Hello,

We build wheel drives for indoor delivery robots, and small conveyors. For both we need a 24 V brushless servo motor with Hall sensors and an encoder, 5,000 a year.

It should give 120 W at 3000 rpm, which is 0.38 N m, and 1.1 N m for up to 2 s when a loaded robot starts. The robots creep up to their docks, so the motor must turn smoothly at low speed. The belt pulls on the shaft with up to 75 N, at the middle of the flat described below, with 15 N along the shaft either way.

Our mounting plate has a 54 H7 bore, 2.5 mm deep, and four M4 threads on a 70 mm circle, for a 60 mm square motor face. The pulley needs an 8 h6 shaft standing out 24 mm, with a flat 7.5 mm across over the last 16.5 mm, its run-out included. Behind the plate there is 140 mm. The leads must leave on the top side, not the back; on the other three sides nothing may stand out past the 60 mm face. Mass is at most 1.4 kg.

Our driver works in six steps and can give 22 A for 2 s. It supplies 5 V to the sensors and counts a two-channel encoder of 1000 lines. Its harness fixes the plugs: JST VH 3-way for power (10 A continuous), Molex 5264 5-way for the Hall sensors and 4-way for the encoder.

The motors run indoors at 0 to 40 °C, in house dust (IP40), and should last 10,000 hours without service. Fitters will tug at the leads.

We are aiming at a works cost of €50, leads included. I understand that you have machining, gear cutting, grinding, welding, press work and winding in house, and regular suppliers for forgings, extrusions, castings, sintered parts, plastics, rubber and circuit boards.

Regards,
Purchasing, drive systems

# The design

**What the belt and the driver ask**

The rating is consistent: 0.38 N m at 314 rad/s is 119 W. The hard points are the start (1.1 N m from a driver that stops at 22 A), full speed from 24 V, and a belt pulling on an overhung shaft. The plate, pulley and plugs are fixed.

I put the rotor inside. An outer rotor would give more torque for its length, but it needs a still housing around it, and the winding's heat could leave only through the hub. With the stator outside, the heat goes straight into the housing and the customer's plate.

**Twelve teeth, ten poles**

Creeping decides the poles. Twelve slots with eight poles cog 24 times a turn; with ten poles they cog 60 times, and more weakly. So I take ten poles and one coil on each tooth, which also keeps the coil ends short.

For magnets I compare ten sintered segments under a sleeve with bonded neodymium rings. Segments are stronger, but mean ten pieces to place, and the sleeve takes room from the air gap. The cost aim favours three equal rings, 29 x 24 x 20, on a steel core. At 4.6 m/s their hoop stress is about 0.1 MPa, so they need no sleeve. With Br 0.72 T, 2.5 mm of magnet and a 0.5 mm gap, the ideal field is 0.72 x 2.5 / 3 = 0.6 T. I count on 0.5 T, and estimate 0.2 mWb a tooth. A tooth 2.8 wide and 60 long then runs at 1.2 T.

Each coil has nine turns, and four coils in series make a phase. That gives 5 pole pairs x 4 x 9 x 0.2 mWb x 0.966 x √3 x 0.955 = 0.058 N m/A. Rated torque takes 6.6 A and the peak 19 A. A 40 mm stack with the same turns would need 29 A, more than the driver has; with more turns of thinner wire it would lose over half as much heat again. So the stack stays at 60.

The wire has 0.95 mm of copper. Between two leads there are eight coils, about 10.4 m, or 0.25 ohm. Rated copper loss is 6.6² x 0.25 = 11 W. At 3000 rpm the back EMF is 18.9 V, and resistance adds 1.7 V, which leaves 3.4 V for hot copper, inductance and the bridge. At 19 A resistance takes 4.8 V, so the peak is for starting, not for full speed.

The stack is 120 laminations of M400-50A from a progressive die, bonded. Folded polyester film lines the slots, and glass-filled nylon insulators cap the ends. A ring-shaped circuit board joins the 24 coil ends, in place of splices made by hand.

**A housing that carries heat**

A deep cast can would save a seam. But over 76.5 mm even 1° of draft is 1.3 mm a side, against the 2.5 mm that lies between a 55 mm stack and the 60 mm limit. I use a turned 6063 tube between two die-cast A380 shields. At 5,000 a year casting dies cost less than milling two hollow shields from solid. Steel is out on mass: tube and shields weigh about 0.20 kg in aluminium and 0.58 kg in steel, which would take the motor from 1.25 to 1.63 kg.

The tube is shrunk on with 0.1 mm of interference, 0.045 to 0.155 at the limits. Heated to 180 °C it grows 0.2 and drops over the stack.

Four M3 x 100 screws draw the two shields together on the tube. There is no room for them outside the stack, as the corners of the square belong to the mounting screws, so they run through it behind four teeth, where the iron is deepest. Their heads lie in recesses through the pilot's edge, just under the mounting face, and they have about 6.5 mm of thread in the rear shield. A dowel from each shield enters a fifth hole, off the pattern, so the stack fits one way only and the Hall sensors keep their angle to the teeth.

**Holding the shaft**

The bearings are 95 mm apart and the belt pulls 22.25 mm ahead of the front one, which carries 75 x 117.25 / 95 = 93 N. Sintered bushes would be cheaper, but with a friction of about 0.1 the front one alone would take 93 x 0.1 x 4 = 37 N mm, a tenth of the rated torque, whatever its length. Shielded 608 ball bearings take the load easily: with the spring washer's push the equivalent load is about 110 N, and fatigue life at 3000 rpm is over 100,000 hours.

The C45 shaft sees 1,670 N mm at the front bearing. On 8 mm that is 33 MPa, with 11 MPa of shear at peak torque.

The rear bearing is fixed, because the encoder disc sits just behind it and has only 0.6 mm on each side in its reader. The front outer ring slides, and a wave washer presses it with about 30 N, twice the axial load, so a pull on the shaft doesn't lift the rear bearing off its shoulder.

**Two sensors at the rear**

The Hall latches stand too far behind the rotor magnets to read them, so they get their own ten-pole ring, 4 mm long, on a brass carrier. All four rings are glued on blank and magnetised together in one fixture, which lines up their poles. The latches stand 48° apart, 240 electrical degrees, in a moulded holder.

For the encoder, a magnetic chip at the shaft's end would be cheaper. Its usual error of half a degree is more than one line of 0.36°, and that would spoil the creep. I take a glass disc and a bought optical reader. The reader's pegs slide into forks on a moulded base, so nobody has to adjust it. The base, a guard over the disc, the cover and the lead clamp are PC-ABS mouldings, whose bosses have 1 to 2° of draft.

**Twelve wires out of the top**

Eight phase and Hall wires leave through a moulded NBR grommet in a notch of the rear shield, which the tube's end shuts. A crimped brass ring squeezes the rubber on the wires, so that a tug goes into the shield and not into the solder. The four encoder wires leave through the cover's neck, pinched to 3.3 mm by the clamp, with a tie behind it. Inside they have a loop, so the cover lifts off before the plug is pulled.

**Building and opening it**

The stator is wound, joined to its board and varnished, and then takes its tube. The rear shield gets its Hall unit and grommet, then the stator. The rotor, with both bearings on, stands between centres in the front shield while the body comes down over it on a guide, so the magnets never touch the bore. Tie screws, crimp ring and encoder follow.

The encoder opens with two screws. Opening the rear shield means cutting off the sleeve and the crimp ring. I accept that to save two plugs inside.

**Against the brief**

- 120 W, 0.38 N m at 3000 rpm: met by calculation, at 6.6 A; the tooth flux is an estimate, so back EMF is to be tested.
- 1.1 N m for 2 s: 19 A against 22 A with cold magnets. At 90 °C they lose about 7%, which makes it 20.4 A. On an estimated flux that is too close to call met, so the torque per ampere must be measured hot before release. The power plug is rated at 10 A continuous and has no pulse rating, so its heating is to be tested. The driver should be set to the peak and rms currents that the hot measurement gives, as the rated torque too takes more than 6.6 A then. The winding board's heating at 19 A is to be tested too.
- Smooth creep: to be tested.
- 75 N radial, 15 N axial: met. Even tripled for the sharp shoulder at the bearing, the shaft's 33 MPa comes to 100, against about 250 for C45 in rotating bending; the washer's 30 N outweighs the 15 N.
- Plate (pilot 54 h7, 2 mm high in 2.5, holes on 70), pulley (8 h6, 24 out, 7.5 across the flat for 16.5), plugs, 5 V sensors, 1000 lines: met.
- Tug on the leads: to be tested.
- Length behind the plate: 127 mm of 140, met. Leads leave on top, and the other three sides stay inside 60 mm, loose leads aside: met.
- Mass: about 1.25 kg by estimate, against 1.4, met; to be weighed.
- 40 °C surroundings: to be tested. With the housing at 90 °C the shrink fit loses 0.044 mm, so the loosest pair barely grips; the dowels and screws back it up. The tightest pair puts up to 0.155 / 55 x 69,000 = 194 MPa in the tube, about its yield point. Both ends stay open until the stack's ±0.04 mm is narrowed, which must come before release.
- IP40: met at the shaft by calculation, the rest to be tested. There is no lip seal, so the gap round the shaft has to keep out a 1 mm wire. The front shield's shaft hole is 9.5 mm, which leaves (9.5 - 8) / 2 = 0.75 mm. A 10.5 mm hole would leave 1.25 mm and admit the wire as far as the bearing's shield.
- 10,000 hours: met for bearing fatigue; grease life to be tested.
- €50: not costed. Bonded rings, cast shields, moulded encoder parts and soldered leads serve it.

design.py (build123d, millimetres) builds the pieces and their assembly, and ends with product, the parts list, where each made piece names the folder of its shop programs. Its other words: bodies: what moves as one, the first standing still; joins: how the copies of a body hold; joints: a tree, each at 0 in the pose drawn; flexible: thin and springy; cables: drawn only; order: each copy with the way it comes from, and how far; show: about six seconds of the product at work; stands: false if it is held, hung or bolted down; mounted: what a wall, door or bench holds; in_place: wound, tied or threaded where it sits; yearly: how many are made in a year; spec: the ratings, loads, sizes and flows of such a product; drives: what moves each axis; tools: tool points with their payload; tolerances: datums, sizes and fits that matter, by piece. Part 1 of 2:

FILE: design.py
"""60 mm brushless servo motor: 24 V, 120 W, 3000 rpm, 10 poles, 12 slots, Hall sensors and a two-channel encoder."""

from math import atan2, cos, degrees, dist, pi, radians, sin, tan

from build123d import *


# Stations (names ending in _Z) lie along the shaft: 0 is the mounting face, and the output end is positive.

# Flange and output: standard 60 mm motor face, pilot 54 h7, four holes for M4 on PCD 70, shaft 8 h6
FLANGE, FLANGE_T, FLANGE_R, FLANGE_EDGE = 60, 5.5, 4, 0.5
PILOT_D, PILOT_H = 54, 2
MOUNT_PCD, MOUNT_D, MOUNT_SINK = 70, 4.5, 5.3
SHAFT_D, SHAFT_OUT, SHAFT_HOLE = 8, 24, 9.5
FLAT_L, FLAT_DEPTH, FLAT_RUN_OUT, FLAT_TURN = 16.5, 0.5, 0.5, -20
CENTRE_D, CENTRE_REAR_D = 3, 2

# Body
BODY_D, FRONT_SEAM_Z, REAR_SEAM_Z, BACK_Z, BACK_EDGE = 59.5, -12.5, -89, -107.5, 1
SEAM_EDGE, LEAD_IN = 0.2, 0.3
TIE_PCD, TIE_L, TIE_RECESS_D, TIE_SEAT_Z, TIE_HEAD_D, TIE_HEAD_H = 49, 100, 8, -2, 6.3, 1.9
LABEL_Z, LABEL_W, LABEL_ARC, LABEL_T = -5.7, 27, 74, 0.1
DIAGONALS = (45, 135, 225, 315)

# Threads (diameter, pitch) and screws (diameter, length, head diameter, head height)
M3, M2_5, M3_CLEAR, M2_5_CLEAR = (3, 0.5), (2.5, 0.45), 3.4, 2.7
HALL_SCREW, EAR_SCREW = (M2_5[0], 8, 5, 2.1), (M3[0], 12, 5.6, 2.4)
SHORT_TAPPING, LONG_TAPPING = [(2.2, length, 4.2, 1.8) for length in (6.5, 9.5)]  # blunt, for plastics

# Fits and draft
PRESS, SHRINK, SNUG, SLIP, GLUE, BEARING_FIT = 0.03, 0.1, 0.02, 0.04, 0.1, 0.008
STACK_TOLERANCE = 0.04
CAST_DRAFT, CORE_DRAFT, MOULD_DRAFT, PIN_DRAFT, ROOT_FILLET = 1.5, 3, 1, 0.6, 0.4

# Inside the shields
SPIGOT_D, SPIGOT_L, SPIGOT_BORE, RECESS_L, TUBE_STOP_D = 57, 3, 53.6, 3.5, 54
CAST_FILLET, RIB_T, HUB_D = 0.8, 2, 28
FRONT_FLOOR_Z, FRONT_HUB_Z, FRONT_SEAT_Z, FRONT_BOSS_Z, FRONT_BOSS_D, FRONT_RIB_Z = -1.5, -10.5, -1.3, -5, 11, -7
REAR_FLOOR, REAR_HUB_H, REAR_HOLE_D, REAR_RIB_H = 3, 12.1, 18.5, 6
TIE_BOSS_D, TIE_BOSS_H, TIE_THREAD, EAR_THREAD, RUN_OUT = 6, 12.5, 8, 7.5, 1.5
TIE_SINK, EAR_SINK, HALL_SINK, DOWEL_SINK = 3.8, 3.3, 2.8, 3.6

# A dowel ISO 2338 in each shield enters the stack, which so fits one way only and in line with the tie screws
DOWEL_D, DOWEL_L, DOWEL_SEAT, DOWEL_DRILL, DOWEL_HOLE, DOWEL_ANGLE = 3, 24, 7.5, 2.8, 3.1, 285
DOWEL_BOSS_D, FRONT_DOWEL_Z, REAR_DOWEL_Z = 5.5, -9, -89.5

# Bearings 608-2Z/C3 on m5 journals, circlip DIN 471 8 x 0.8, shim DIN 988
BEARING_D, BEARING_W, INNER_RING_D, BALL_D, FRONT_BEARING_Z, REAR_BEARING_Z = 22, 7, 12.5, 4, -10, -105
SHAFT_GROOVE_D, SHAFT_GROOVE_W, SHAFT_CLIP_T = 7.6, 0.9, 0.8
WASHER_D, WASHER_BORE, WASHER_T, WASHER_BITE, SHIM_T = 21.8, 16, 0.2, 0.1, 0.2

# Stator
SLOTS, STATOR_D, STATOR_BORE, LAMINATION_T, LAMINATIONS, STACK_FRONT_Z = 12, 55, 30, 0.5, 120, -16.5
TOOTH_W, TOOTH_TIP, SLOT_FLOOR, SLOT_MOUTH, SLOT_FILLET = 2.8, 16, 22.2, 2.6, 0.8
PEG_PCD, PEG_HOLE, PEG_D, PEG_L = 50.4, 2, 1.9, 2.5
LINER_T, LINER_LIP, LINER_LAP = 0.2, 1.3, 1.5
INSULATOR_D, INSULATOR_T, SADDLE_RISE = 53, 1.5, 1.7
INNER_CHEEK_T, INNER_CHEEK_W, INNER_CHEEK_H, OUTER_CHEEK_T, OUTER_CHEEK_W, OUTER_CHEEK_H = 1, 5.4, 5.5, 1.2, 8.4, 6
TERMINAL_AT, TERMINAL_W, TERMINAL_H, TERMINAL_CHEEK_W, BOARD_PEG_ANGLES, BOARD_PEG_H = (24.1, 3.7), 3, 9, 5.8, (15, 165, 255), 12.5
WIRE_D, WIRE_PITCH, LAYER_TURNS, OUTER_TURN, CLIMB, CROSSOVER = 1, 1.02, 5, 21.45, 0.9, 1.1  # 0.95 of copper under the enamel
TAIL_L, TAIL_BEND, TAIL_SLANT = 11.4, 1.5, 60
HALF_SLOT = 180 / SLOTS
TEETH = [HALF_SLOT * (2 * k + 1) for k in range(SLOTS)]
STACK_L = LAMINATIONS * LAMINATION_T
STACK_REAR_Z = STACK_FRONT_Z - STACK_L
INNER_CHEEK, OUTER_CHEEK = TOOTH_TIP + LINER_T - INNER_CHEEK_T, SLOT_FLOOR - LINER_T
FIRST_LAYER = TOOTH_W / 2 + LINER_T + WIRE_PITCH - WIRE_D / 2
SECOND_LAYER = FIRST_LAYER + WIRE_PITCH * sin(radians(60))
COIL_START, COIL_FINISH = TERMINAL_AT, (TERMINAL_AT[0], -TERMINAL_AT[1])

# Rotor
MAGNET_D, MAGNET_BORE, MAGNETS = 29, 24, 3
MAGNET_L = STACK_L / MAGNETS
CORE_BORE, CORE_LIP_D, CORE_LIP_T, CORE_GRIP, COLLAR_D = 11, 25.5, 1.5, 15, 12.4
SENSOR_MAGNET_D, SENSOR_MAGNET_BORE, SENSOR_MAGNET_L = 26, 20, 4
CARRIER_Z, CARRIER_BORE, CARRIER_LIP_D, CARRIER_LIP_T = -86.5, 10, 22, 1
NECK_D, NECK_Z, STUB_D, STUB_Z, STUB_FLAT_L, SHAFT_END_Z = 7, -107, 5, -118.5, 5, -123.8
COLLAR_Z = STACK_FRONT_Z + CORE_LIP_T

# Winding board and Hall board
BOARD_T = 1.6
WINDING_BOARD_D, WINDING_BOARD_BORE, TIE_NOTCH_W, TAIL_HOLE, PHASE_HOLE = 52, 28, 4, 1.4, 1.7
PHASE_PADS = [(3.3 * k, 18) for k in (-1, 0, 1)]
WINDING_BOARD_Z = STACK_REAR_Z - TERMINAL_H - BOARD_T
HALL_BOARD_D, HALL_BOARD_BORE, HALL_BOARD_TOP, HALL_BOARD_Z = 42, 23, 17, -94
# One latch on each phase's axis (0, 240 and 120 electrical degrees), so that their edges fall on the six commutation points
HALL_ANGLES, HALL_RADIUS, HALL_BODY, HALL_PITCH, HALL_LEG, HALL_LIFT, HALL_HOLE = (216, 264, 312), 14.6, (1.5, 4, 3), 1.27, 0.4, 1.5, 0.7
HALL_SCREW_PCD, HALL_BOSS_D, HALL_THREAD, HALL_PEG_ANGLES, HALL_PEG_RADIUS = 34, 5.5, 6.5, (240, 288), 18
HALL_PADS, HALL_WIRE_HOLE = [(2.1 * k, 15.4) for k in range(-2, 3)], 1
HOLDER_BORE, HOLDER_T, HOLDER_ARC, TOWER_W, TOWER_DEPTH, TOWER_H = 27.2, 1.2, 204, 6.6, 3, 4.6

# Lead exit on top of the rear shield
EXIT_Z, PAD_W, PAD_L, PAD_TOP, PAD_BOSS_D, PAD_BOSS_H = -97, 17, 15.5, 30.5, 13, 1.5
NOTCH_W, NOTCH_END_Z, GROMMET_FOOT, GROMMET_TONGUE = 10, -102, 21, 26.5
GROMMET_FLANGE_W, GROMMET_FLANGE_R, GROMMET_FLANGE_Z = 19, 24, -103.6
# Each wire has its own hole, (across, forward) from the middle of the spout; a ring under the sleeve is crimped round all eight
SPOUT_D, SPOUT_L, CRIMP_BORE, CRIMP_L, WAY_PITCH = 10.4, 4.5, 9.6, 3.5, 2.8
PHASE_HOLES = [(k * WAY_PITCH, 2) for k in (-1, 0, 1)]
HALL_HOLES = [(k * WAY_PITCH / 2, -3.3 if k % 2 else -1.5) for k in range(-2, 3)]
SLEEVE_L, SLEEVE_NECK, SLEEVE_OVAL, SLEEVE_T, SLEEVE_SHRINK = 15.5, 13, (9.2, 5.6), 0.7, 0.3
SPOUT_FOOT = PAD_TOP + PAD_BOSS_H

# Encoder cover, base and clamp, turned as one about the shaft
ENCODER_TURN, COVER_BACK_Z, COVER_STEP_Z = 15, -127, -116.5
WING, WING_TOP, WING_BOTTOM, NECK, NECK_TOP, COVER_CORNER, COVER_HOLLOW, COVER_EDGE = 23, 15, -12, 12.8, 34.5, 0.6, 3, 0.4
EAR_PCD, EAR_ANGLES, EAR_D = 51, (132, 312), 6.5
CLAMP_SCREWS, CLAMP_BOSS_D, CLAMP_BOSS_H, CLAMP_BAR_W, CLAMP_BAR_H = [(-7.5, 27), (7.5, 27)], 6.4, 4.4, 3, 3
OUTLET_Z, OUTLET_PAD, OUTLET_PAD_T, OUTLET_LIP_D, OUTLET_LIP_H = -122, 8.5, 0.8, 7, 1
TAIL_SLEEVE_D, TAIL_SLEEVE_BORE, TAIL_SLEEVE_BEND, TAIL_SLEEVE_ARC, TAIL_SLEEVE_LEAN = 4.8, 2.8, 25, 45, 30
COVER_FOOT, COVER_WALL, COVER_FLOOR, COVER_STEP, TAIL_SLEEVE_FOOT = -23, 1.5, 1.8, 22.5, 25.5
OUTLET_HOLE, OUTLET_SQUEEZE, BARB, BARB_L = 5.8, 0.1, 0.7, 1
BASE_T, BASE_BORE, BASE_PILOT_L, STANDOFF_H, LIP_H, LIP_T, PLAY = 2, 16, 1.2, 5.5, 1.5, 1, 0.15
BOSS_D, TAPPING_PILOT, TAPPING_CLEAR, WELL_D, WELL_DEPTH = 5, 1.8, 2.4, 4.8, 2
COVER_SCREWS, BOARD_SCREWS = [(-17.5, 9), (17.5, 9)], [(-7.5, 16.5), (16.5, -5.5)]
LIMITER_D, LIMITER_BORE, CRUSH_RIBS, CRUSH_RIB_D = 4.5, 3.3, 6, 0.8
CLAMP_Z, CLAMP_T, JAW_W, JAW_AT, JAW_OFFSET, JAW_GAP = -119.5, 1.5, 1.2, 28.6, 2, 3.3
STOP_TIE, STOP_TIE_AT = (2.8, 1.8, 0.9, 3.5), 23.6  # bore, width, thickness and head
COVER_DEPTH = BACK_Z - BASE_T - COVER_BACK_Z
POST_H = BASE_T + COVER_DEPTH - COVER_WALL - WELL_DEPTH

# Inside the encoder
DISC_D, DISC_BORE, DISC_T, DISC_HUB_D, DISC_SEAT_L, SET_SCREW_L = 25.4, 8, 0.5, 11, 1, 3
DISC_HUB_L = STUB_Z - SHAFT_END_Z
SET_SCREW_AT = (DISC_HUB_L - DISC_SEAT_L) / 2
ENCODER_BOARD_Z = BACK_Z - STANDOFF_H
BOARD_SLOT, BOARD_SCREW_HOLE = NECK_D / 2 + 0.5, 2.6
ENCODER_BOARD = [(9, -20.5), (9, -9.5), (20, -9.5), (20, -1.5), (14.6, -1.5), (14.6, 11.5), (BOARD_SLOT, 11.5), (BOARD_SLOT, -BOARD_SLOT),
                 (-BOARD_SLOT, -BOARD_SLOT), (-BOARD_SLOT, 20), (-11, 20), (-11, -9.5), (-9, -13), (-9, -20.5)]
READER, READER_AT, READER_GAP, READER_PINS, READER_HOLE = (12, 10, 9), -13.5, 1.7, [(2 * k - 3, -16.5) for k in range(4)], 0.8
READER_PEGS, READER_PEG_D, READER_PEG_L = [(-4.4, -11.5), (4.4, -11.5)], 1.6, 3.1
FORK_W, FORK_MOUTH, FORK_FLARE = 4.2, 2.6, 0.4
GUARD_BORE, GUARD_T, GUARD_LEVEL, GUARD_COLLAR, GUARD_EDGE, GUARD_EYE_D = 26.8, 1.2, 5.7, 12.2, -8, 7
SOCKET, SOCKET_AT, SOCKET_WALL, SOCKET_PITCH, SOCKET_GRIP = (9, 6, 3.7), (9.3, 7.5), 0.5, 1.5, 3.5
BOARD_PLUG_W, BOARD_PLUG_OUT, BOARD_PLUG_PINCH = 7.5, 1.5, 0.08
LOOP_X, LOOP_LEVEL, LOOP_BEND, LOOP_PITCH = -4.5, 2.4, 3.5, 1.15

# Plugs: JST VHR-3N for the phases, Molex 5264 for the signals
POWER_PITCH, POWER_PLUG, LATCH, LATCH_RIB = 3.96, (11.8, 6.6, 14), (4, 3.4, 12), (0.6, 1.2, 13)
SIGNAL_PITCH, SIGNAL_PLUG_T, SIGNAL_PLUG_L, SIGNAL_BAND, LANCE_WINDOW = 2.5, 3.9, 8, 3, (1, 1.2, 1.6)
PHASE_WIRE, HALL_WIRE, ENCODER_WIRE = 2.1, 1.5, 1.1
BUNDLE_TIE = (11.5, 2.5, 1, 4.5)  # bore, width, thickness and head


def polar(radius, angle):
    return radius * cos(radians(angle)), radius * sin(radians(angle))


def turned(point, angle):
    return tuple(Vector(*point).rotate(Axis.Z, angle))[:2]


def flipped(point):
    """A place across the shaft, as a piece that faces backward has it."""
    return -point[0], point[1]


def lean(height, draft):
    return abs(height) * tan(radians(draft))


def half_section(points, rounded=(), radius=0):
    """A (radius, z) outline to revolve; the corners listed in rounded get the radius."""
    with BuildSketch(Plane.XZ) as section:
        with BuildLine():
            Polyline(points, close=True)
        make_face()
        if rounded:
            fillet([v for v in section.vertices() if any(dist((v.X, v.Y), points[k]) < 1e-6 for k in rounded)], radius)
    return section.sketch


def drafted(diameter, height, draft, mode=Mode.ADD):
    """A round boss or cored hole that narrows from its foot; a negative height hangs down."""
    return Cone(diameter / 2, diameter / 2 - lean(height, draft), abs(height), rotation=(180 * (height < 0), 0, 0), align=ON_FOOT, mode=mode)


def inside_corners(part, low, high, reach=FLANGE):
    """The sharp hollow edges between two heights, within a radius of the axis."""
    corners, faces = [], [(face, set(face.edges())) for face in part.faces()]
    for edge in part.edges():
        box, middle = edge.bounding_box(), edge @ 0.5
        if box.min.Z > low - 0.01 and box.max.Z < high + 0.01 and dist((middle.X, middle.Y), (0, 0)) < reach:
            normals = [face.normal_at(middle) for face, edges in faces if edge in edges]
            if len(normals) == 2 and normals[0].get_angle(normals[1]) > 20 and part.is_inside(middle + (normals[0] - normals[1]).normalized() * 0.05):
                corners.append(edge)
    return corners


ON_FOOT = (Align.CENTER, Align.CENTER, Align.MIN)
TIES = [polar(TIE_PCD / 2, a) for a in DIAGONALS]
DOWEL = polar(TIE_PCD / 2, DOWEL_ANGLE)
MOUNTS = [polar(MOUNT_PCD / 2, a) for a in DIAGONALS]
EARS = [polar(EAR_PCD / 2, a) for a in EAR_ANGLES]
EAR_THREADS = [turned(ear, ENCODER_TURN) for ear in EARS]
PEGS = [polar(PEG_PCD / 2, a) for a in (0, 180)]
HALL_SCREWS = [polar(HALL_SCREW_PCD / 2, a) for a in (0, 180)]
HALL_PEGS = [polar(HALL_PEG_RADIUS, a) for a in HALL_PEG_ANGLES]
# Pins 1, 2 and 3 (supply, ground, output): left to right on the marked face, which looks at the shaft
HALL_LEGS = [[turned((HALL_RADIUS, k * HALL_PITCH), a) for k in (1, 0, -1)] for a in HALL_ANGLES]
COIL_TAILS = [[turned(end, a) for end in (COIL_START, COIL_FINISH)] for a in TEETH]


# ---------------------------------------------------------------- housing


def make_front_shield():
    """Origin on the mounting face."""
    body, spigot, mouth, hub, end = BODY_D / 2, (SPIGOT_D - SLIP) / 2, SPIGOT_BORE / 2, HUB_D / 2, FRONT_SEAM_Z - SPIGOT_L
    with BuildPart() as shield:
        with BuildSketch(Plane.XY.offset(-FLANGE_T)):
            RectangleRounded(FLANGE, FLANGE, FLANGE_R)
        extrude(amount=FLANGE_T, taper=CAST_DRAFT)
        fillet(shield.edges().group_by(Axis.Z)[-1], FLANGE_EDGE)
        revolve(half_section([(0, PILOT_H), (PILOT_D / 2 - LEAD_IN, PILOT_H), (PILOT_D / 2, PILOT_H - LEAD_IN), (PILOT_D / 2, -FLANGE_T),
                              (body + lean(FRONT_SEAM_Z + FLANGE_T, CAST_DRAFT), -FLANGE_T), (body, FRONT_SEAM_Z), (spigot, FRONT_SEAM_Z),
                              (spigot, end + LEAD_IN), (spigot - LEAD_IN, end), (0, end)]), Axis.Z)
        # room for the coil ends, round the bearing hub
        revolve(half_section([(0, end), (0, FRONT_HUB_Z), (hub, FRONT_HUB_Z), (hub + lean(FRONT_HUB_Z - FRONT_FLOOR_Z, CORE_DRAFT), FRONT_FLOOR_Z),
                              (mouth - lean(end - FRONT_FLOOR_Z, CORE_DRAFT), FRONT_FLOOR_Z), (mouth, end)], (2,), CAST_FILLET), Axis.Z, mode=Mode.SUBTRACT)
        # pads under the tie screws, the dowel's boss, and ribs
        with Locations((*DOWEL, FRONT_FLOOR_Z)):
            drafted(DOWEL_BOSS_D + 2 * lean(FRONT_DOWEL_Z - FRONT_FLOOR_Z, CORE_DRAFT), FRONT_DOWEL_Z - FRONT_FLOOR_Z, CORE_DRAFT)
        with Locations([(*tie, FRONT_FLOOR_Z + CAST_FILLET) for tie in TIES]):
            drafted(FRONT_BOSS_D, FRONT_BOSS_Z - FRONT_FLOOR_Z - CAST_FILLET, 2 * CORE_DRAFT)
        with BuildSketch(Plane.XY.offset(FRONT_RIB_Z)):
            with PolarLocations((hub + mouth) / 2, 4):
                Rectangle(mouth - hub + RIB_T, RIB_T)
        extrude(amount=FRONT_FLOOR_Z - FRONT_RIB_Z, taper=-CORE_DRAFT)
        fillet(inside_corners(shield.part, end, FRONT_FLOOR_Z, mouth), CAST_FILLET)
        # seat of the floating bearing and its wave washer
        seat = (BEARING_D + BEARING_FIT) / 2
        revolve(half_section([(0, FRONT_HUB_Z), (seat + LEAD_IN, FRONT_HUB_Z), (seat, FRONT_HUB_Z + LEAD_IN), (seat, FRONT_SEAT_Z),
                              (SHAFT_HOLE / 2, FRONT_SEAT_Z), (SHAFT_HOLE / 2, PILOT_H), (0, PILOT_H)]), Axis.Z, mode=Mode.SUBTRACT)
        with Locations([(*tie, TIE_SEAT_Z) for tie in TIES]):
            Cylinder(TIE_RECESS_D / 2, PILOT_H - TIE_SEAT_Z, align=ON_FOOT, mode=Mode.SUBTRACT)
            Hole(M3_CLEAR / 2, TIE_SEAT_Z - FRONT_BOSS_Z + 1)
        with Locations(MOUNTS):
            CounterSinkHole(MOUNT_D / 2, MOUNT_SINK / 2, FLANGE_T, 90)
        with Locations(Pos(*DOWEL, FRONT_DOWEL_Z) * Rot(180, 0, 0)):
            dowel_hole()
    return shield.part


def tube_profile():
    """(radius, z) down the outside and back up the bore, which has the stator's seat and stop, and a recess for each spigot"""
    body, recess, seat, stop = BODY_D / 2, SPIGOT_D / 2, (STATOR_D - SHRINK) / 2, TUBE_STOP_D / 2
    end, shoulder = REAR_SEAM_Z - FRONT_SEAM_Z, STACK_REAR_Z - FRONT_SEAM_Z
    return [(body - SEAM_EDGE, 0), (body, -SEAM_EDGE), (body, end + SEAM_EDGE), (body - SEAM_EDGE, end),
            (recess + LEAD_IN, end), (recess, end + LEAD_IN), (recess, end + RECESS_L), (stop, end + RECESS_L),
            (stop, shoulder), (seat, shoulder), (seat, -RECESS_L - LEAD_IN), (seat + LEAD_IN, -RECESS_L),
            (recess, -RECESS_L), (recess, -LEAD_IN), (recess + LEAD_IN, 0)]


def make_housing_tube():
    """Origin at the front seam."""
    with BuildPart() as tube:
        revolve(half_section(tube_profile()), Axis.Z)
    return tube.part


def make_rear_shield():
    """Origin on the back face."""
    body, spigot, mouth, hub, seam = BODY_D / 2, (SPIGOT_D - SLIP) / 2, SPIGOT_BORE / 2, HUB_D / 2, REAR_SEAM_Z - BACK_Z
    end, shoulder = seam + SPIGOT_L, REAR_BEARING_Z - BACK_Z
    with BuildPart() as shield:
        revolve(half_section([(0, 0), (body - lean(seam, MOULD_DRAFT), 0), (body, seam), (spigot, seam), (spigot, end - LEAD_IN),
                              (spigot - LEAD_IN, end), (0, end)], (1,), BACK_EDGE), Axis.Z)
        # room for the Hall board, round the bearing hub
        revolve(half_section([(0, end), (0, REAR_HUB_H), (hub, REAR_HUB_H), (hub + lean(REAR_HUB_H - REAR_FLOOR, CORE_DRAFT), REAR_FLOOR),
                              (mouth - lean(end - REAR_FLOOR, 2 * MOULD_DRAFT), REAR_FLOOR), (mouth, end)], (2,), CAST_FILLET), Axis.Z, mode=Mode.SUBTRACT)
        # bosses for the tie screws, the encoder, the Hall board and the dowel, and ribs
        for places, diameter, height in ((TIES + EAR_THREADS, TIE_BOSS_D, TIE_BOSS_H), (HALL_SCREWS, HALL_BOSS_D, HALL_BOARD_Z - BACK_Z),
                                         ([DOWEL], DOWEL_BOSS_D, REAR_DOWEL_Z - BACK_Z)):
            with Locations([(*place, REAR_FLOOR) for place in places]):
                drafted(diameter + 2 * lean(height - REAR_FLOOR, CORE_DRAFT), height - REAR_FLOOR, CORE_DRAFT)
        with BuildSketch(Plane.XY.offset(REAR_RIB_H)):
            with PolarLocations((hub + TIE_PCD / 2) / 2, 4, DIAGONALS[0]):
                Rectangle(TIE_PCD / 2 - hub + RIB_T, RIB_T)
        extrude(amount=REAR_FLOOR - REAR_RIB_H, taper=-CORE_DRAFT)
        fillet(inside_corners(shield.part, REAR_FLOOR, REAR_RIB_H), CAST_FILLET)
        # webs from the hub to the Hall board's bosses, which leave the die no thin blade
        with BuildSketch(Plane.XY.offset(REAR_HUB_H - CAST_FILLET)):
            Rectangle(HALL_SCREW_PCD, 2 * RIB_T)
        extrude(amount=REAR_FLOOR - REAR_HUB_H + CAST_FILLET, taper=-CORE_DRAFT)
        # seat of the fixed bearing, with room for the retaining compound
        seat = (BEARING_D + SNUG) / 2
        revolve(half_section([(0, 0), (REAR_HOLE_D / 2 + LEAD_IN, 0), (REAR_HOLE_D / 2, LEAD_IN), (REAR_HOLE_D / 2, shoulder), (seat, shoulder),
                              (seat, REAR_HUB_H - 2 * LEAD_IN), (seat + 2 * LEAD_IN, REAR_HUB_H), (0, REAR_HUB_H)]), Axis.Z, mode=Mode.SUBTRACT)
        extrude(lead_notch(), amount=-FLANGE / 2, mode=Mode.SUBTRACT)
        with Locations([(*tie, TIE_BOSS_H) for tie in TIES]):
            tapped_hole(*M3, TIE_THREAD, TIE_SINK)
        with Locations([(*screw, HALL_BOARD_Z - BACK_Z) for screw in HALL_SCREWS]):
            tapped_hole(*M2_5, HALL_THREAD, HALL_SINK)
        with Locations([Pos(*ear) * Rot(180, 0, 0) for ear in EAR_THREADS]):
            tapped_hole(*M3, EAR_THREAD, EAR_SINK)
        with Locations((*DOWEL, REAR_DOWEL_Z - BACK_Z)):
            dowel_hole()
    return shield.part


def blind_hole(diameter, depth, drill, run_out, mouth):
    """Goes down from its place: a countersink, the finished size, and the drill's hole under it."""
    Cone(mouth / 2, 0, mouth / 2, rotation=(180, 0, 0), align=ON_FOOT, mode=Mode.SUBTRACT)
    Cylinder(diameter / 2, depth, rotation=(180, 0, 0), align=ON_FOOT, mode=Mode.SUBTRACT)
    Cylinder(drill / 2, depth + run_out, rotation=(180, 0, 0), align=ON_FOOT, mode=Mode.SUBTRACT)


def tapped_hole(diameter, pitch, depth, mouth):
    blind_hole(diameter, depth, diameter - pitch, RUN_OUT, mouth)


def dowel_hole():
    blind_hole(DOWEL_D - SNUG, DOWEL_SEAT, DOWEL_DRILL, RUN_OUT, DOWEL_SINK)


def lead_notch():
    """The notch for the lead grommet, in the rear shield's coordinates; it widens toward the seam."""
    height = REAR_SEAM_Z + SPIGOT_L + 1 - NOTCH_END_Z
    with BuildSketch(Plane.XZ.offset(-GROMMET_FLANGE_R + 1)) as notch:
        with Locations((0, NOTCH_END_Z - BACK_Z)):
            Trapezoid(NOTCH_W + 2 * lean(height, CORE_DRAFT), height, 90 - CORE_DRAFT, rotation=180, align=(Align.CENTER, Align.MAX))
        fillet(notch.vertices().group_by(Axis.Y)[0], CAST_FILLET)
    return notch.sketch


def wire_holes():
    """A hole for each phase and Hall wire, in the rear shield's coordinates"""
    with BuildSketch(Plane.XZ.offset(-GROMMET_FOOT)) as holes:
        for places, diameter in ((PHASE_HOLES, PHASE_WIRE), (HALL_HOLES, HALL_WIRE)):
            with Locations((0, EXIT_Z - BACK_Z)), Locations(places):
                Circle(diameter / 2)
    return holes.sketch


def make_lead_grommet():
    """Slides into the rear shield's notch with its wires in it, and the tube shuts it in. Origin as the rear shield's."""
    seam, outlet, flange_end = REAR_SEAM_Z - BACK_Z, EXIT_Z - BACK_Z, GROMMET_FLANGE_Z - BACK_Z
    with BuildPart() as wall:
        revolve(half_section([(SPIGOT_BORE / 2 - lean(seam + SPIGOT_L, 2 * MOULD_DRAFT), 0), (BODY_D / 2 - lean(seam, MOULD_DRAFT), 0),
                              (BODY_D / 2, seam), (SPIGOT_BORE / 2 - lean(SPIGOT_L, 2 * MOULD_DRAFT), seam)]), Axis.Z)
        extrude(lead_notch(), amount=-FLANGE / 2, mode=Mode.SUBTRACT)
    with BuildPart() as grommet:
        for width, length, top in ((PAD_W, PAD_L, PAD_TOP), (GROMMET_FLANGE_W, seam - flange_end, SPIGOT_BORE / 2)):
            with BuildSketch(Plane.XZ.offset(-GROMMET_FOOT)):
                with Locations((0, seam - length / 2)):
                    Rectangle(width, length)
            extrude(amount=GROMMET_FOOT - top)
        for diameter, top in ((PAD_BOSS_D, SPOUT_FOOT), (SPOUT_D, SPOUT_FOOT + SPOUT_L)):
            with BuildSketch(Plane.XZ.offset(-PAD_TOP)):
                with Locations((0, outlet)):
                    Circle(diameter / 2)
            extrude(amount=PAD_TOP - top)
        add(wall.part, mode=Mode.SUBTRACT)
        # one closed flange behind the wall, and a tongue under the tube's end
        Cylinder(GROMMET_FLANGE_R, seam, align=ON_FOOT, mode=Mode.SUBTRACT)
        Cylinder(SPIGOT_BORE / 2, flange_end, align=ON_FOOT, mode=Mode.SUBTRACT)
        with BuildSketch(Plane.XY.offset(seam)):
            Circle((SPIGOT_D - SLIP) / 2)
            Circle(GROMMET_TONGUE, mode=Mode.SUBTRACT)
            Rectangle(NOTCH_W + 1, FLANGE, align=(Align.CENTER, Align.MIN), mode=Mode.INTERSECT)
        extrude(amount=SPIGOT_L)
        extrude(wire_holes(), -FLANGE / 2, mode=Mode.SUBTRACT)
    return grommet.part


def make_lead_sleeve():
    """Shrunk over the grommet's spout and down on to the two leads, which lie side by side along x. Origin at the foot of the spout."""
    with BuildPart() as sleeve:
        for wall, mode in ((SLEEVE_T, Mode.ADD), (0, Mode.SUBTRACT)):
            with BuildSketch(Plane.XY, Plane.XY.offset(SPOUT_L)):
                Circle((SPOUT_D - SLEEVE_SHRINK) / 2 + wall)
            with BuildSketch(Plane.XY.offset(SLEEVE_NECK), Plane.XY.offset(SLEEVE_L)):
                Ellipse(*(size / 2 + wall for size in SLEEVE_OVAL))
            loft(ruled=True, mode=mode)
    return sleeve.part


def make_label():
    """Runs from the flange back over the front seam. Origin level with the mounting face."""
    under = [(BODY_D / 2 + lean(LABEL_Z - FRONT_SEAM_Z, CAST_DRAFT), LABEL_Z), (BODY_D / 2, FRONT_SEAM_Z), (BODY_D / 2, LABEL_Z - LABEL_W)]
    with BuildPart() as label:
        revolve(half_section(under + [(radius + LABEL_T, z) for radius, z in reversed(under)]), Axis.Z, LABEL_ARC)
    return label.part


# ---------------------------------------------------------------- stator


def slot_wall(lip):
    """A slot that lies along +x, from under one tooth's tip round to the other's; lip is the reach along the tips."""
    side = [turned(p, -HALF_SLOT) for p in ((TOOTH_TIP, TOOTH_W / 2 + lip), (TOOTH_TIP, TOOTH_W / 2), (SLOT_FLOOR, TOOTH_W / 2))]
    return [*side, (SLOT_FLOOR / cos(radians(HALF_SLOT)), 0), *[(x, -y) for x, y in reversed(side)]]


def slot_outline():
    lip = (TOOTH_TIP * sin(radians(HALF_SLOT)) - SLOT_MOUTH / 2) / cos(radians(HALF_SLOT)) - TOOTH_W / 2
    return [(STATOR_BORE / 2 - 1, -SLOT_MOUTH / 2), *slot_wall(lip), (STATOR_BORE / 2 - 1, SLOT_MOUTH / 2)]


SLOT_CORNERS = range(2, 7)


def slots():
    with BuildSketch() as slot:
        with BuildLine():
            Polyline(slot_outline(), close=True)
        make_face()
        fillet([v for v in slot.vertices() if any(dist((v.X, v.Y), slot_outline()[k]) < 1e-6 for k in SLOT_CORNERS)], SLOT_FILLET)
    with BuildSketch() as pattern:
        with PolarLocations(0, SLOTS):
            add(slot.sketch)
    return pattern.sketch


def make_stator_lamination():
    with BuildPart() as lamination:
        with BuildSketch():
            Circle(STATOR_D / 2)
            Circle(STATOR_BORE / 2, mode=Mode.SUBTRACT)
            add(slots(), mode=Mode.SUBTRACT)
            for places, diameter in ((TIES, M3_CLEAR), (PEGS, PEG_HOLE), ([DOWEL], DOWEL_HOLE)):
                with Locations(places):
                    Circle(diameter / 2, mode=Mode.SUBTRACT)
        extrude(amount=LAMINATION_T)
    return lamination.part


def make_slot_liner():
    """Folded polyester film. It stands out of the slot at both ends, where it laps inside the insulators."""
    with BuildPart() as liner:
        with BuildSketch():
            with BuildLine():
                wall = FilletPolyline(slot_wall(LINER_LIP), radius=SLOT_FILLET)
                offset(wall, LINER_T, side=Side.LEFT)
            make_face()
        extrude(amount=STACK_L + 2 * LINER_LAP)
    return liner.part


def rim_notches(radius, angles, width):
    """Round-ended notches that run out from a circle."""
    with BuildSketch() as notches:
        with Locations([Rot(0, 0, a) * Pos(radius + width / 2, 0) for a in angles]):
            SlotOverall(2 * width, width)
    return notches.sketch


def coil_former(cheek_w, cheek_h):
    """A saddle between two cheeks, on a tooth that lies along +x."""
    saddle = TOOTH_W / 2 + LINER_T
    with BuildPart() as former:
        with BuildSketch(Plane.YZ.offset(INNER_CHEEK + INNER_CHEEK_T / 2)):
            Rectangle(2 * saddle, SADDLE_RISE, align=(Align.CENTER, Align.MIN))
            with Locations((0, SADDLE_RISE)):
                Circle(saddle)
        extrude(amount=OUTER_CHEEK - INNER_CHEEK)
        for radius, thickness, width, height in ((INNER_CHEEK, INNER_CHEEK_T, INNER_CHEEK_W, INNER_CHEEK_H), (OUTER_CHEEK, OUTER_CHEEK_T, cheek_w, cheek_h)):
            with BuildSketch():
                with Locations((radius + thickness / 2, 0)):
                    Rectangle(thickness, width)
            extrude(amount=height, taper=PIN_DRAFT)
    return former.part


def insulator(former, dowel_angle):
    """Twelve formers on a ring, with a rebate for the ends of the liners. Origin on the end of the stack."""
    with BuildPart() as ring:
        with BuildSketch():
            Circle(INSULATOR_D / 2)
            RegularPolygon(SLOT_FLOOR + GLUE, SLOTS, major_radius=False, mode=Mode.SUBTRACT)
        extrude(amount=INSULATOR_T)
        with PolarLocations(0, SLOTS, HALF_SLOT):
            add(former)
        extrude(slots(), SADDLE_RISE, mode=Mode.SUBTRACT)
        extrude(rim_notches(TIE_PCD / 2, (*DIAGONALS, dowel_angle), M3_CLEAR - 0.1), TERMINAL_H, taper=-PIN_DRAFT, mode=Mode.SUBTRACT)
        with Locations(PEGS):
            drafted(PEG_D, -PEG_L, MOULD_DRAFT)
    return ring.part


def make_end_insulator():
    return insulator(coil_former(OUTER_CHEEK_W, OUTER_CHEEK_H), DOWEL_ANGLE)


def make_terminal_insulator():
    """The rear insulator. The winder lays each coil tail in a slotted post, which holds it upright;
    the winding board is led over the tails by three pegs, and rests on the posts."""
    legs = coil_legs()
    tails = [[(x, -y) for x, y in way] for way in ((legs[0][:2], COIL_START), (legs[-1][:2], COIL_FINISH))]
    with BuildPart() as former:
        for width, foot, taper, mode in ((TERMINAL_W, 0, PIN_DRAFT, Mode.ADD), (WIRE_D, INSULATOR_T, -PIN_DRAFT, Mode.SUBTRACT)):
            for leg, post in tails:
                with BuildSketch(Plane.XY.offset(foot)):
                    SlotCenterPoint((Vector(leg) + Vector(post)) / 2, post, width)
                extrude(amount=TERMINAL_H - foot, taper=taper, mode=mode)
            if mode == Mode.ADD:
                split(bisect_by=Plane((OUTER_CHEEK + OUTER_CHEEK_T / 2, 0, 0), z_dir=(1, 0, -lean(1, PIN_DRAFT))))
                add(coil_former(TERMINAL_CHEEK_W, TERMINAL_H))
    with BuildPart() as ring:
        add(insulator(former.part, 180 - DOWEL_ANGLE))
        with Locations([(*flipped(polar(PEG_PCD / 2, a)), INSULATOR_T) for a in BOARD_PEG_ANGLES]):
            drafted(PEG_D + 2 * lean(TERMINAL_H - INSULATOR_T, PIN_DRAFT), BOARD_PEG_H - INSULATOR_T, PIN_DRAFT)
        chamfer(ring.edges().group_by(Axis.Z)[-1], 1.5 * LEAD_IN)
    return ring.part


def coil_legs():
    """The straight runs of a coil in the order of winding: (along the tooth, across it, z where the run ends in a bend).
    Five turns go inward from the slot's floor and four come back in their grooves, which leaves a lane 2.45 wide between
    finished coils for a needle of 1.8."""
    front, rear = STACK_L + SADDLE_RISE, -SADDLE_RISE
    places = [OUTER_TURN - k * WIRE_PITCH for k in range(LAYER_TURNS)]
    legs = []
    for place in places:
        legs += [(place, FIRST_LAYER, front), (place, -FIRST_LAYER, rear - CLIMB * (place == places[-1]))]
    for place in places[:0:-1]:
        legs += [(place + WIRE_PITCH / 2, SECOND_LAYER, front), (place + WIRE_PITCH / 2, -SECOND_LAYER, rear - CROSSOVER)]
    return legs


def coil_tail(leg, post):
    """The corners of a tail: down the slot, aslant through the outer cheek, and up its post."""
    knee = -SADDLE_RISE - lean(TAIL_BEND, TAIL_SLANT / 2)
    return [(*leg[:2], STACK_L + SADDLE_RISE), (*leg[:2], knee), (*post, knee - lean(dist(leg[:2], post), 90 - TAIL_SLANT)), (*post, -TAIL_L)]


def coil_wire():
    legs = coil_legs()
    with BuildLine() as wire:
        FilletPolyline(coil_tail(legs[0], COIL_START)[::-1], radius=TAIL_BEND)
        for leg, following in zip(legs, legs[1:]):
            turn = TangentArc(leg, (*following[:2], leg[2]), tangent=(0, 0, leg[2]))
            if following != legs[-1]:
                Line(turn @ 1, following)
        FilletPolyline(coil_tail(legs[-1], COIL_FINISH), radius=TAIL_BEND)
    return wire.wire()


def make_coil():
    """Nine turns of enamelled wire round a tooth that lies along +x; z = 0 at the rear of the stack, where both tails stand out."""
    with BuildPart() as coil:
        with BuildSketch(Plane.XY.offset(-TAIL_L)):
            with Locations(COIL_START):
                Circle(WIRE_D / 2)
        sweep(path=coil_wire())
    return coil.part


def winding_board_outline():
    with BuildSketch() as outline:
        Circle(WINDING_BOARD_D / 2)
        add(rim_notches(TIE_PCD / 2, (*DIAGONALS, DOWEL_ANGLE), TIE_NOTCH_W), mode=Mode.SUBTRACT)
        add(rim_notches(PEG_PCD / 2, BOARD_PEG_ANGLES, PEG_HOLE), mode=Mode.SUBTRACT)
        Circle(WINDING_BOARD_BORE / 2, mode=Mode.SUBTRACT)
    return outline.sketch


def make_winding_board():
    """Joins the coil tails into three phases and the star point. The phase leads are soldered in and cropped to 1 before it goes on,
    and it lies 2.6 clear of the coils."""
    with BuildPart() as board:
        extrude(winding_board_outline(), BOARD_T)
        for places, diameter in ((sum(COIL_TAILS, []), TAIL_HOLE), (PHASE_PADS, PHASE_HOLE)):
            with Locations(places):
                Hole(diameter / 2)
    return board.part


# ---------------------------------------------------------------- rotor


def shaft_profile(stock=0):
    """(radius, z) from the output end back."""
    output, journal, groove = (SHAFT_D - BEARING_FIT) / 2 + stock, (SHAFT_D + BEARING_FIT) / 2 + stock, SHAFT_GROOVE_D / 2
    collar, grip, guide = COLLAR_D / 2, (CORE_BORE + PRESS) / 2 + stock, (CORE_BORE - SLIP) / 2 + stock
    carrier, neck, stub = (CARRIER_BORE + PRESS) / 2 + stock, NECK_D / 2, (STUB_D - SNUG) / 2 + stock
    front, rear, tip = FRONT_BEARING_Z + BEARING_W + 1, REAR_BEARING_Z + BEARING_W, 0.5
    return [(output - tip, SHAFT_OUT), (output, SHAFT_OUT - tip), (output, front), (journal, front - LEAD_IN), (journal, FRONT_BEARING_Z),
            (collar, FRONT_BEARING_Z), (collar, COLLAR_Z), (grip, COLLAR_Z), (grip, COLLAR_Z - CORE_GRIP), (guide, COLLAR_Z - CORE_GRIP - LEAD_IN),
            (guide, CARRIER_Z), (carrier, CARRIER_Z), (carrier, rear + LEAD_IN), (carrier - LEAD_IN, rear), (journal, rear),
            (journal, REAR_BEARING_Z), (groove, REAR_BEARING_Z), (groove, REAR_BEARING_Z - SHAFT_GROOVE_W), (journal, REAR_BEARING_Z - SHAFT_GROOVE_W),
            (journal, NECK_Z + tip), (neck, NECK_Z), (neck, STUB_Z), (stub, STUB_Z), (stub, SHAFT_END_Z + LEAD_IN), (stub - LEAD_IN, SHAFT_END_Z)]


def make_shaft():
    """Origin level with the mounting face; both flats face +y."""
    front, rear = CENTRE_D / 2, CENTRE_REAR_D / 2
    with BuildPart() as shaft:
        revolve(half_section([(0, SHAFT_OUT - lean(front, 60)), (front, SHAFT_OUT), *shaft_profile(), (rear, SHAFT_END_Z), (0, SHAFT_END_Z + lean(rear, 60))]), Axis.Z)
        for diameter, end, length in ((SHAFT_D, SHAFT_OUT, FLAT_L), (STUB_D, SHAFT_END_Z, STUB_FLAT_L)):
            with BuildSketch(Plane.YZ):
                with Locations((diameter - FLAT_DEPTH, end)):
                    RectangleRounded(diameter, 2 * length, FLAT_RUN_OUT)
            extrude(amount=diameter, both=True, mode=Mode.SUBTRACT)
    return shaft.part


def lipped_bush(bore, seat, length, lip, lip_t):
    """(radius, z) of a bush with a lip from z = 0 down to -lip_t, and a seat for glued rings under it."""
    inner, outer, end = bore / 2, (seat - GLUE) / 2, -lip_t - length
    return [(inner + LEAD_IN, 0), (lip / 2, 0), (lip / 2, -lip_t), (outer, -lip_t), (outer, end + LEAD_IN), (outer - LEAD_IN, end),
            (inner + LEAD_IN, end), (inner, end + LEAD_IN), (inner, -LEAD_IN)]


CORE_PROFILE = lipped_bush(CORE_BORE, MAGNET_BORE, STACK_L, CORE_LIP_D, CORE_LIP_T)
CARRIER_PROFILE = lipped_bush(CARRIER_BORE, SENSOR_MAGNET_BORE, SENSOR_MAGNET_L, CARRIER_LIP_D, CARRIER_LIP_T)


def make_rotor_core():
    """The magnets' back iron"""
    with BuildPart() as core:
        revolve(half_section(CORE_PROFILE), Axis.Z)
    return core.part


def make_magnet_carrier():
    """Carries the ring that the Hall sensors read"""
    with BuildPart() as carrier:
        revolve(half_section(CARRIER_PROFILE), Axis.Z)
    return carrier.part


def make_ring(outside, bore, length, edge=0):
    """Bought rings and pins: magnets, bearing rings, shim, code disc, limiters, crimp ring, dowels."""
    with BuildPart() as ring:
        with BuildSketch():
            Circle(outside / 2)
            if bore:
                Circle(bore / 2, mode=Mode.SUBTRACT)
        extrude(amount=length)
        if edge:
            chamfer(ring.edges().filter_by(GeomType.CIRCLE).group_by(SortBy.RADIUS)[-1], edge)
    return ring.part


def make_bearing_ring(outer):
    with BuildPart() as ring:
        add(make_ring(BEARING_D, INNER_RING_D + 0.5, BEARING_W, LEAD_IN) if outer else make_ring(INNER_RING_D, SHAFT_D, BEARING_W))
        with Locations((0, 0, BEARING_W / 2)):
            Torus((BEARING_D + SHAFT_D) / 4, BALL_D / 2 + (0 if outer else SNUG), mode=Mode.ADD if outer else Mode.SUBTRACT)
    return ring.part


def make_wave_washer():
    """Three waves, 2.8 high when free and 1.5 as fitted, at 24 N/mm"""
    swing = (FRONT_SEAT_Z - FRONT_BEARING_Z - BEARING_W - SHIM_T - WASHER_T) / 2 + WASHER_BITE
    rims = [Edge.make_spline([Vector(*polar(d / 2, a), swing * (1 + cos(radians(3 * a))) - WASHER_BITE) for a in range(0, 360, 15)], periodic=True) for d in (WASHER_BORE, WASHER_D)]
    with BuildPart() as washer:
        extrude(Face.make_surface_from_curves(*rims), WASHER_T, dir=(0, 0, 1))
    return washer.part


def make_circlip(outside, bore, thickness, gap, eye_at, eye_d):
    """A circlip as it sits in its groove, with two eyes for the pliers"""
    with BuildPart() as clip:
        with BuildSketch():
            Circle(outside / 2)
            Circle(bore / 2, mode=Mode.SUBTRACT)
            with Locations(eye_at, (-eye_at[0], eye_at[1])):
                Circle(eye_d)
                Circle(eye_d / 2, mode=Mode.SUBTRACT)
            Rectangle(gap, outside, align=(Align.CENTER, Align.MIN), mode=Mode.SUBTRACT)
        extrude(amount=thickness)
    return clip.part


# ---------------------------------------------------------------- Hall sensors


def hall_board_outline():
    with BuildSketch() as outline:
        Circle(HALL_BOARD_D / 2)
        with Locations((0, HALL_BOARD_TOP)):
            Rectangle(HALL_BOARD_D, HALL_BOARD_D, align=(Align.CENTER, Align.MIN), mode=Mode.SUBTRACT)
        Circle(HALL_BOARD_BORE / 2, mode=Mode.SUBTRACT)
    return outline.sketch


def make_hall_board():
    with BuildPart() as board:
        extrude(hall_board_outline(), BOARD_T)
        for places, diameter in ((HALL_SCREWS, M2_5_CLEAR), (HALL_PEGS, PEG_HOLE), (HALL_PADS, HALL_WIRE_HOLE), (sum(HALL_LEGS, []), HALL_HOLE)):
            with Locations(places):
                Hole(diameter / 2)
    return board.part


def make_hall_holder():
    """Lies on the Hall board and holds each sensor upright in a pocket that opens toward the magnet."""
    with BuildPart() as holder:
        with BuildSketch():
            with BuildLine():
                arcs = [CenterArc((0, 0), d / 2, 270 - HOLDER_ARC / 2, HOLDER_ARC) for d in (HOLDER_BORE, HALL_BOARD_D)]
                Line(arcs[0] @ 0, arcs[1] @ 0)
                Line(arcs[0] @ 1, arcs[1] @ 1)
            make_face()
        extrude(amount=HOLDER_T)
        sensors = [Rot(0, 0, a) for a in HALL_ANGLES]
        with BuildSketch():
            with Locations(sensors), Locations((HOLDER_BORE / 2 + TOWER_DEPTH / 2, 0)):
                Rectangle(TOWER_DEPTH, TOWER_W)
        extrude(amount=TOWER_H, taper=MOULD_DRAFT)
        with BuildSketch():
            with Locations(sensors), Locations((HALL_RADIUS + HALL_BODY[0] / 2 + GLUE, 0)):
                Rectangle(TOWER_DEPTH, HALL_BODY[1] + GLUE, align=(Align.MAX, Align.CENTER))
        extrude(amount=TOWER_H, taper=-MOULD_DRAFT, mode=Mode.SUBTRACT)
        fillet([root for root in inside_corners(holder.part, HOLDER_T, HOLDER_T) if root.length >= TOWER_DEPTH - GLUE], ROOT_FILLET)
        with Locations(HALL_SCREWS):
            Hole(M2_5_CLEAR / 2)
        with Locations(HALL_PEGS):
            drafted(PEG_D, -BOARD_T, MOULD_DRAFT)
    return holder.part


def make_hall_sensor():
    """TO-92S latch; origin on the board, marked face toward -x."""
    with BuildPart() as sensor:
        with Locations((0, 0, HALL_LIFT)):
            Box(*HALL_BODY, align=ON_FOOT)
        chamfer(sensor.edges().filter_by(Axis.Z).group_by(Axis.X)[0], 0.6)
        with Locations([(0, k * HALL_PITCH, -BOARD_T - 0.6) for k in (-1, 0, 1)]):
            Box(HALL_LEG, HALL_LEG, HALL_LIFT + BOARD_T + 0.6, align=ON_FOOT)
    return sensor.part


# ---------------------------------------------------------------- encoder


def cover_outline(grow, z, top=NECK_TOP):
    """The cross of the encoder cover, grown all round."""
    side = [(NECK + grow, COVER_FOOT - grow), (NECK + grow, WING_BOTTOM - grow), (WING + grow, WING_BOTTOM - grow),
            (WING + grow, WING_TOP + grow), (NECK + grow, WING_TOP + grow), (NECK + grow, top + grow)]
    corners = side + [(-x, y) for x, y in reversed(side)]
    with BuildSketch(Plane.XY.offset(z)) as outline:
        Polygon(corners, align=None)
        hollows = [v for v in outline.vertices() if any(dist((abs(v.X), v.Y), side[k]) < 1e-6 for k in (1, 4))]
        outer = [v for v in outline.vertices() if v not in hollows]
        fillet(hollows, COVER_HOLLOW - grow)
        fillet([v for v in outline.vertices() if any(dist((v.X, v.Y), (c.X, c.Y)) < 1e-6 for c in outer)], max(COVER_CORNER + grow, 0.5))
    return outline.sketch


COVER_FLARE = lean(COVER_DEPTH, MOULD_DRAFT)
CLAMP_LEVEL, STEP_LEVEL, OUTLET_LEVEL = CLAMP_Z - COVER_BACK_Z, COVER_STEP_Z - COVER_BACK_Z, OUTLET_Z - COVER_BACK_Z
JAW_L = OUTLET_HOLE + 2
OUTLET_TOP = NECK_TOP + lean(OUTLET_LEVEL, MOULD_DRAFT)


def neck_step():
    with BuildSketch(Plane.YZ) as step:
        Polygon((COVER_STEP + lean(COVER_DEPTH - STEP_LEVEL, CORE_DRAFT), STEP_LEVEL), (2 * NECK_TOP, STEP_LEVEL), (2 * NECK_TOP, COVER_DEPTH), (COVER_STEP, COVER_DEPTH), align=None)
    return step.sketch


def outlet_hole():
    with BuildSketch(Plane.XZ.offset(COVER_WALL + PLAY - NECK_TOP)) as hole:
        with Locations((0, OUTLET_LEVEL)):
            Circle(OUTLET_HOLE / 2)
    return hole.sketch

def make_encoder_cover():
    """Origin on the back face. The neck is cut back at its front, where the clamp goes in."""
    with BuildPart() as cover:
        loft([cover_outline(0, 0), cover_outline(COVER_FLARE, COVER_DEPTH)], ruled=True)
        fillet(cover.edges().group_by(Axis.Z)[0], COVER_EDGE)
        loft([cover_outline(lean(COVER_FLOOR, MOULD_DRAFT) - COVER_WALL, COVER_FLOOR), cover_outline(COVER_FLARE - COVER_WALL, COVER_DEPTH)], ruled=True, mode=Mode.SUBTRACT)
        fillet(inside_corners(cover.part, COVER_FLOOR, COVER_FLOOR), ROOT_FILLET)
        extrude(neck_step(), WING, both=True, mode=Mode.SUBTRACT)
        # bosses for the clamp screws, two ribs under the lead and wells for the cover screws
        with Locations([(*screw, COVER_FLOOR) for screw in CLAMP_SCREWS]):
            drafted(BOSS_D, CLAMP_LEVEL - COVER_FLOOR, MOULD_DRAFT)
        with Locations([(*screw, CLAMP_LEVEL) for screw in CLAMP_SCREWS]):
            drafted(TAPPING_PILOT + 0.05, COVER_WALL - CLAMP_LEVEL, PIN_DRAFT, Mode.SUBTRACT)
        with Locations([(0, JAW_AT + k * JAW_OFFSET, COVER_FLOOR) for k in (-1, 1)]):
            Box(JAW_L, JAW_W, OUTLET_LEVEL - JAW_GAP / 2 - COVER_FLOOR, align=ON_FOOT)
        with Locations([(*screw, COVER_WALL) for screw in COVER_SCREWS]):
            drafted(WELL_D + 2 * LIP_T + 0.4, WELL_DEPTH, MOULD_DRAFT)
        with Locations(COVER_SCREWS):
            drafted(WELL_D, WELL_DEPTH, MOULD_DRAFT, Mode.SUBTRACT)
            Hole(TAPPING_CLEAR / 2)
        extrude(outlet_hole(), -2 * COVER_WALL, mode=Mode.SUBTRACT)
    return cover.part


def make_encoder_base():
    """Origin on the rear shield's back face, with +z away from the motor. Only the ears show."""
    fence, inside = BACK_Z - CLAMP_Z - PLAY, COVER_FLARE - COVER_WALL - PLAY
    ears = [flipped(ear) for ear in EARS]
    with BuildPart() as base:
        extrude(cover_outline(COVER_FLARE, 0, COVER_STEP - COVER_FLARE), BASE_T)
        with BuildSketch():
            SlotCenterPoint((0, 0), ears[0], EAR_D + 0.3)
        extrude(amount=BASE_T)
        with Locations([(*ear, BASE_T) for ear in ears]):
            drafted(EAR_D, STANDOFF_H - BASE_T, MOULD_DRAFT)
        # a lip inside the cover, and a fence that shuts the cover's step
        extrude(cover_outline(inside, BASE_T, COVER_STEP - inside - PLAY), LIP_H)
        extrude(cover_outline(inside - LIP_T, BASE_T, COVER_STEP - inside - PLAY), LIP_H, mode=Mode.SUBTRACT)
        with BuildSketch(Plane.XY.offset(BASE_T)):
            with Locations((0, COVER_STEP - PLAY - COVER_WALL / 2 - 0.1)):
                Rectangle(2 * (NECK + inside) - 1.2, COVER_WALL)
        extrude(amount=fence - BASE_T, taper=MOULD_DRAFT)
        for places, height in ((BOARD_SCREWS, STANDOFF_H), (COVER_SCREWS, POST_H)):
            with Locations([(*place, BASE_T) for place in places]):
                drafted(BOSS_D, height - BASE_T, MOULD_DRAFT)
            with Locations([(*place, height) for place in places]):
                drafted(TAPPING_PILOT + 0.05, -STANDOFF_H, PIN_DRAFT, Mode.SUBTRACT)
        fillet(base.edges().filter_by(GeomType.CIRCLE).filter_by(lambda rim: abs(rim.radius - BOSS_D / 2) < 1e-6), ROOT_FILLET)
        with Locations(COVER_SCREWS):
            drafted(BOSS_D - 2 * LIP_T, POST_H - STANDOFF_H - LIP_T, MOULD_DRAFT, Mode.SUBTRACT)
        # two forks take the reader's pegs as it slides in, stop it on the disc's track, and carry that end of the board
        peg = (READER_PEG_D + SLIP) / 2
        with BuildSketch(Plane.XY.offset(BASE_T)):
            with Locations(READER_PEGS):
                Circle(FORK_W / 2)
                Rectangle(FORK_W, FORK_MOUTH, align=(Align.CENTER, Align.MAX))
        extrude(amount=STANDOFF_H - BASE_T, taper=PIN_DRAFT)
        with BuildSketch(Plane.XY.offset(STANDOFF_H)):
            with Locations(READER_PEGS):
                Circle(peg)
                side = [(peg + FORK_FLARE, -FORK_MOUTH), (peg, -FORK_MOUTH / 2), (peg, 0)]
                Polygon(side + [flipped(corner) for corner in reversed(side)], align=None)
        extrude(amount=BOARD_T - READER_PEG_L - LEAD_IN, mode=Mode.SUBTRACT)
        # the pilot, which crush ribs centre in the shield's register without play
        drafted(REAR_HOLE_D - GLUE, -BASE_PILOT_L, MOULD_DRAFT)
        with PolarLocations((REAR_HOLE_D - CRUSH_RIB_D) / 2 + PRESS, CRUSH_RIBS):
            drafted(CRUSH_RIB_D, -BASE_PILOT_L, MOULD_DRAFT)
        with Locations((0, 0, BASE_T)):
            drafted(BASE_BORE, -BASE_T - BASE_PILOT_L, MOULD_DRAFT, Mode.SUBTRACT)
        # tapered seats for the knurled brass limiters, which take the screws' load off the plastic
        with Locations([(*ear, STANDOFF_H) for ear in ears]):
            drafted(LIMITER_D + SNUG, -STANDOFF_H, PIN_DRAFT, Mode.SUBTRACT)
    return base.part


def make_lead_clamp():
    """Shuts the front of the cover's neck and squeezes the sleeve. Origin on its back face, between its screws."""
    row = CLAMP_SCREWS[0][1]
    screws = [(x, 0) for x, _ in CLAMP_SCREWS]
    low, high = COVER_STEP + PLAY - row, NECK_TOP - COVER_WALL - row
    with BuildPart() as clamp:
        with BuildSketch():
            with Locations((0, (low + high) / 2)):
                RectangleRounded(2 * (NECK - COVER_WALL), high - low, COVER_CORNER)
        extrude(amount=CLAMP_T)
        with Locations([(*screw, CLAMP_T) for screw in screws]):
            drafted(CLAMP_BOSS_D, CLAMP_BOSS_H - CLAMP_T, 2 * MOULD_DRAFT)
        with BuildSketch(Plane.XY.offset(CLAMP_T)):
            Rectangle(2 * screws[1][0], CLAMP_BAR_W)
        extrude(amount=CLAMP_BAR_H - CLAMP_T, taper=CORE_DRAFT)
        fillet(inside_corners(clamp.part, CLAMP_T, CLAMP_BOSS_H), ROOT_FILLET)
        # jaw, which pinches the lead between the cover's two ribs
        with BuildSketch():
            with Locations((0, JAW_AT - row)):
                Rectangle(JAW_L, JAW_W)
        extrude(amount=OUTLET_Z + JAW_GAP / 2 - CLAMP_Z)
        with Locations(screws):
            drafted(TAPPING_CLEAR + 0.1, CLAMP_BOSS_H, PIN_DRAFT, Mode.SUBTRACT)
    return clamp.part


def make_encoder_grommet():
    """Origin on top of the cover's neck."""
    with BuildPart() as grommet:
        with BuildSketch():
            RectangleRounded(OUTLET_PAD, OUTLET_PAD, 1)
        extrude(amount=OUTLET_PAD_T)
        with Locations((0, 0, OUTLET_PAD_T)):
            drafted(OUTLET_LIP_D, OUTLET_LIP_H, 10)
        # spigot, with a barb on each side that catches behind the wall
        spigot = OUTLET_HOLE / 2 + OUTLET_SQUEEZE
        Cylinder(spigot, COVER_WALL, rotation=(180, 0, 0), align=ON_FOOT)
        with BuildSketch(Plane.XZ):
            with Locations((0, -COVER_WALL - BARB_L / 2)):
                Trapezoid(OUTLET_HOLE + 2 * BARB, BARB_L, 45, rotation=180)
        extrude(amount=TAIL_SLEEVE_D / 4, both=True)
        Hole(TAIL_SLEEVE_D / 2 - OUTLET_SQUEEZE)
    return grommet.part


def tail_sleeve_path():
    """Up through the grommet, then bent forward."""
    with BuildLine(Plane.XZ) as path:
        run = Line((0, TAIL_SLEEVE_FOOT - OUTLET_TOP), (0, OUTLET_PAD_T + OUTLET_LIP_H))
        CenterArc((TAIL_SLEEVE_BEND, OUTLET_PAD_T + OUTLET_LIP_H), TAIL_SLEEVE_BEND, 180, -TAIL_SLEEVE_ARC)
    return path.wire()


def make_encoder_sleeve():
    with BuildPart() as sleeve:
        with BuildSketch(Plane.XY.offset(TAIL_SLEEVE_FOOT - OUTLET_TOP)):
            Circle(TAIL_SLEEVE_D / 2)
            Circle(TAIL_SLEEVE_BORE / 2, mode=Mode.SUBTRACT)
        sweep(path=tail_sleeve_path())
    return sleeve.part


DISC_HUB_PROFILE = lipped_bush(STUB_D, DISC_BORE + GLUE - SLIP, DISC_SEAT_L, DISC_HUB_D, DISC_HUB_L - DISC_SEAT_L)


def make_disc_hub():
    """Origin on the rear face; the set screw comes from +y"""
    with BuildPart() as hub:
        revolve(half_section(DISC_HUB_PROFILE), Axis.Z)
        with Locations((0, 0, -SET_SCREW_AT)):
            Cylinder(M2_5[0] / 2, DISC_HUB_D / 2, rotation=(-90, 0, 0), align=ON_FOOT, mode=Mode.SUBTRACT)
    return hub.part


def encoder_board_outline():
    """Slotted, so that it slides in under the disc"""
    with BuildSketch() as outline:
        Polygon(ENCODER_BOARD, align=None)
        fillet([v for v in outline.vertices() if abs(v.Y + BOARD_SLOT) < 1e-6], BOARD_SLOT - 1)
        fillet([v for v in outline.vertices() if any(dist((v.X, v.Y), corner) < 1e-6 for corner in ENCODER_BOARD)], 1)
    return outline.sketch


def make_encoder_board():
    with BuildPart() as board:
        extrude(encoder_board_outline(), BOARD_T)
        for places, diameter in ((BOARD_SCREWS, BOARD_SCREW_HOLE), (READER_PINS, READER_HOLE), (READER_PEGS, READER_PEG_D + GLUE)):
            with Locations(places):
                Hole(diameter / 2)
    return board.part
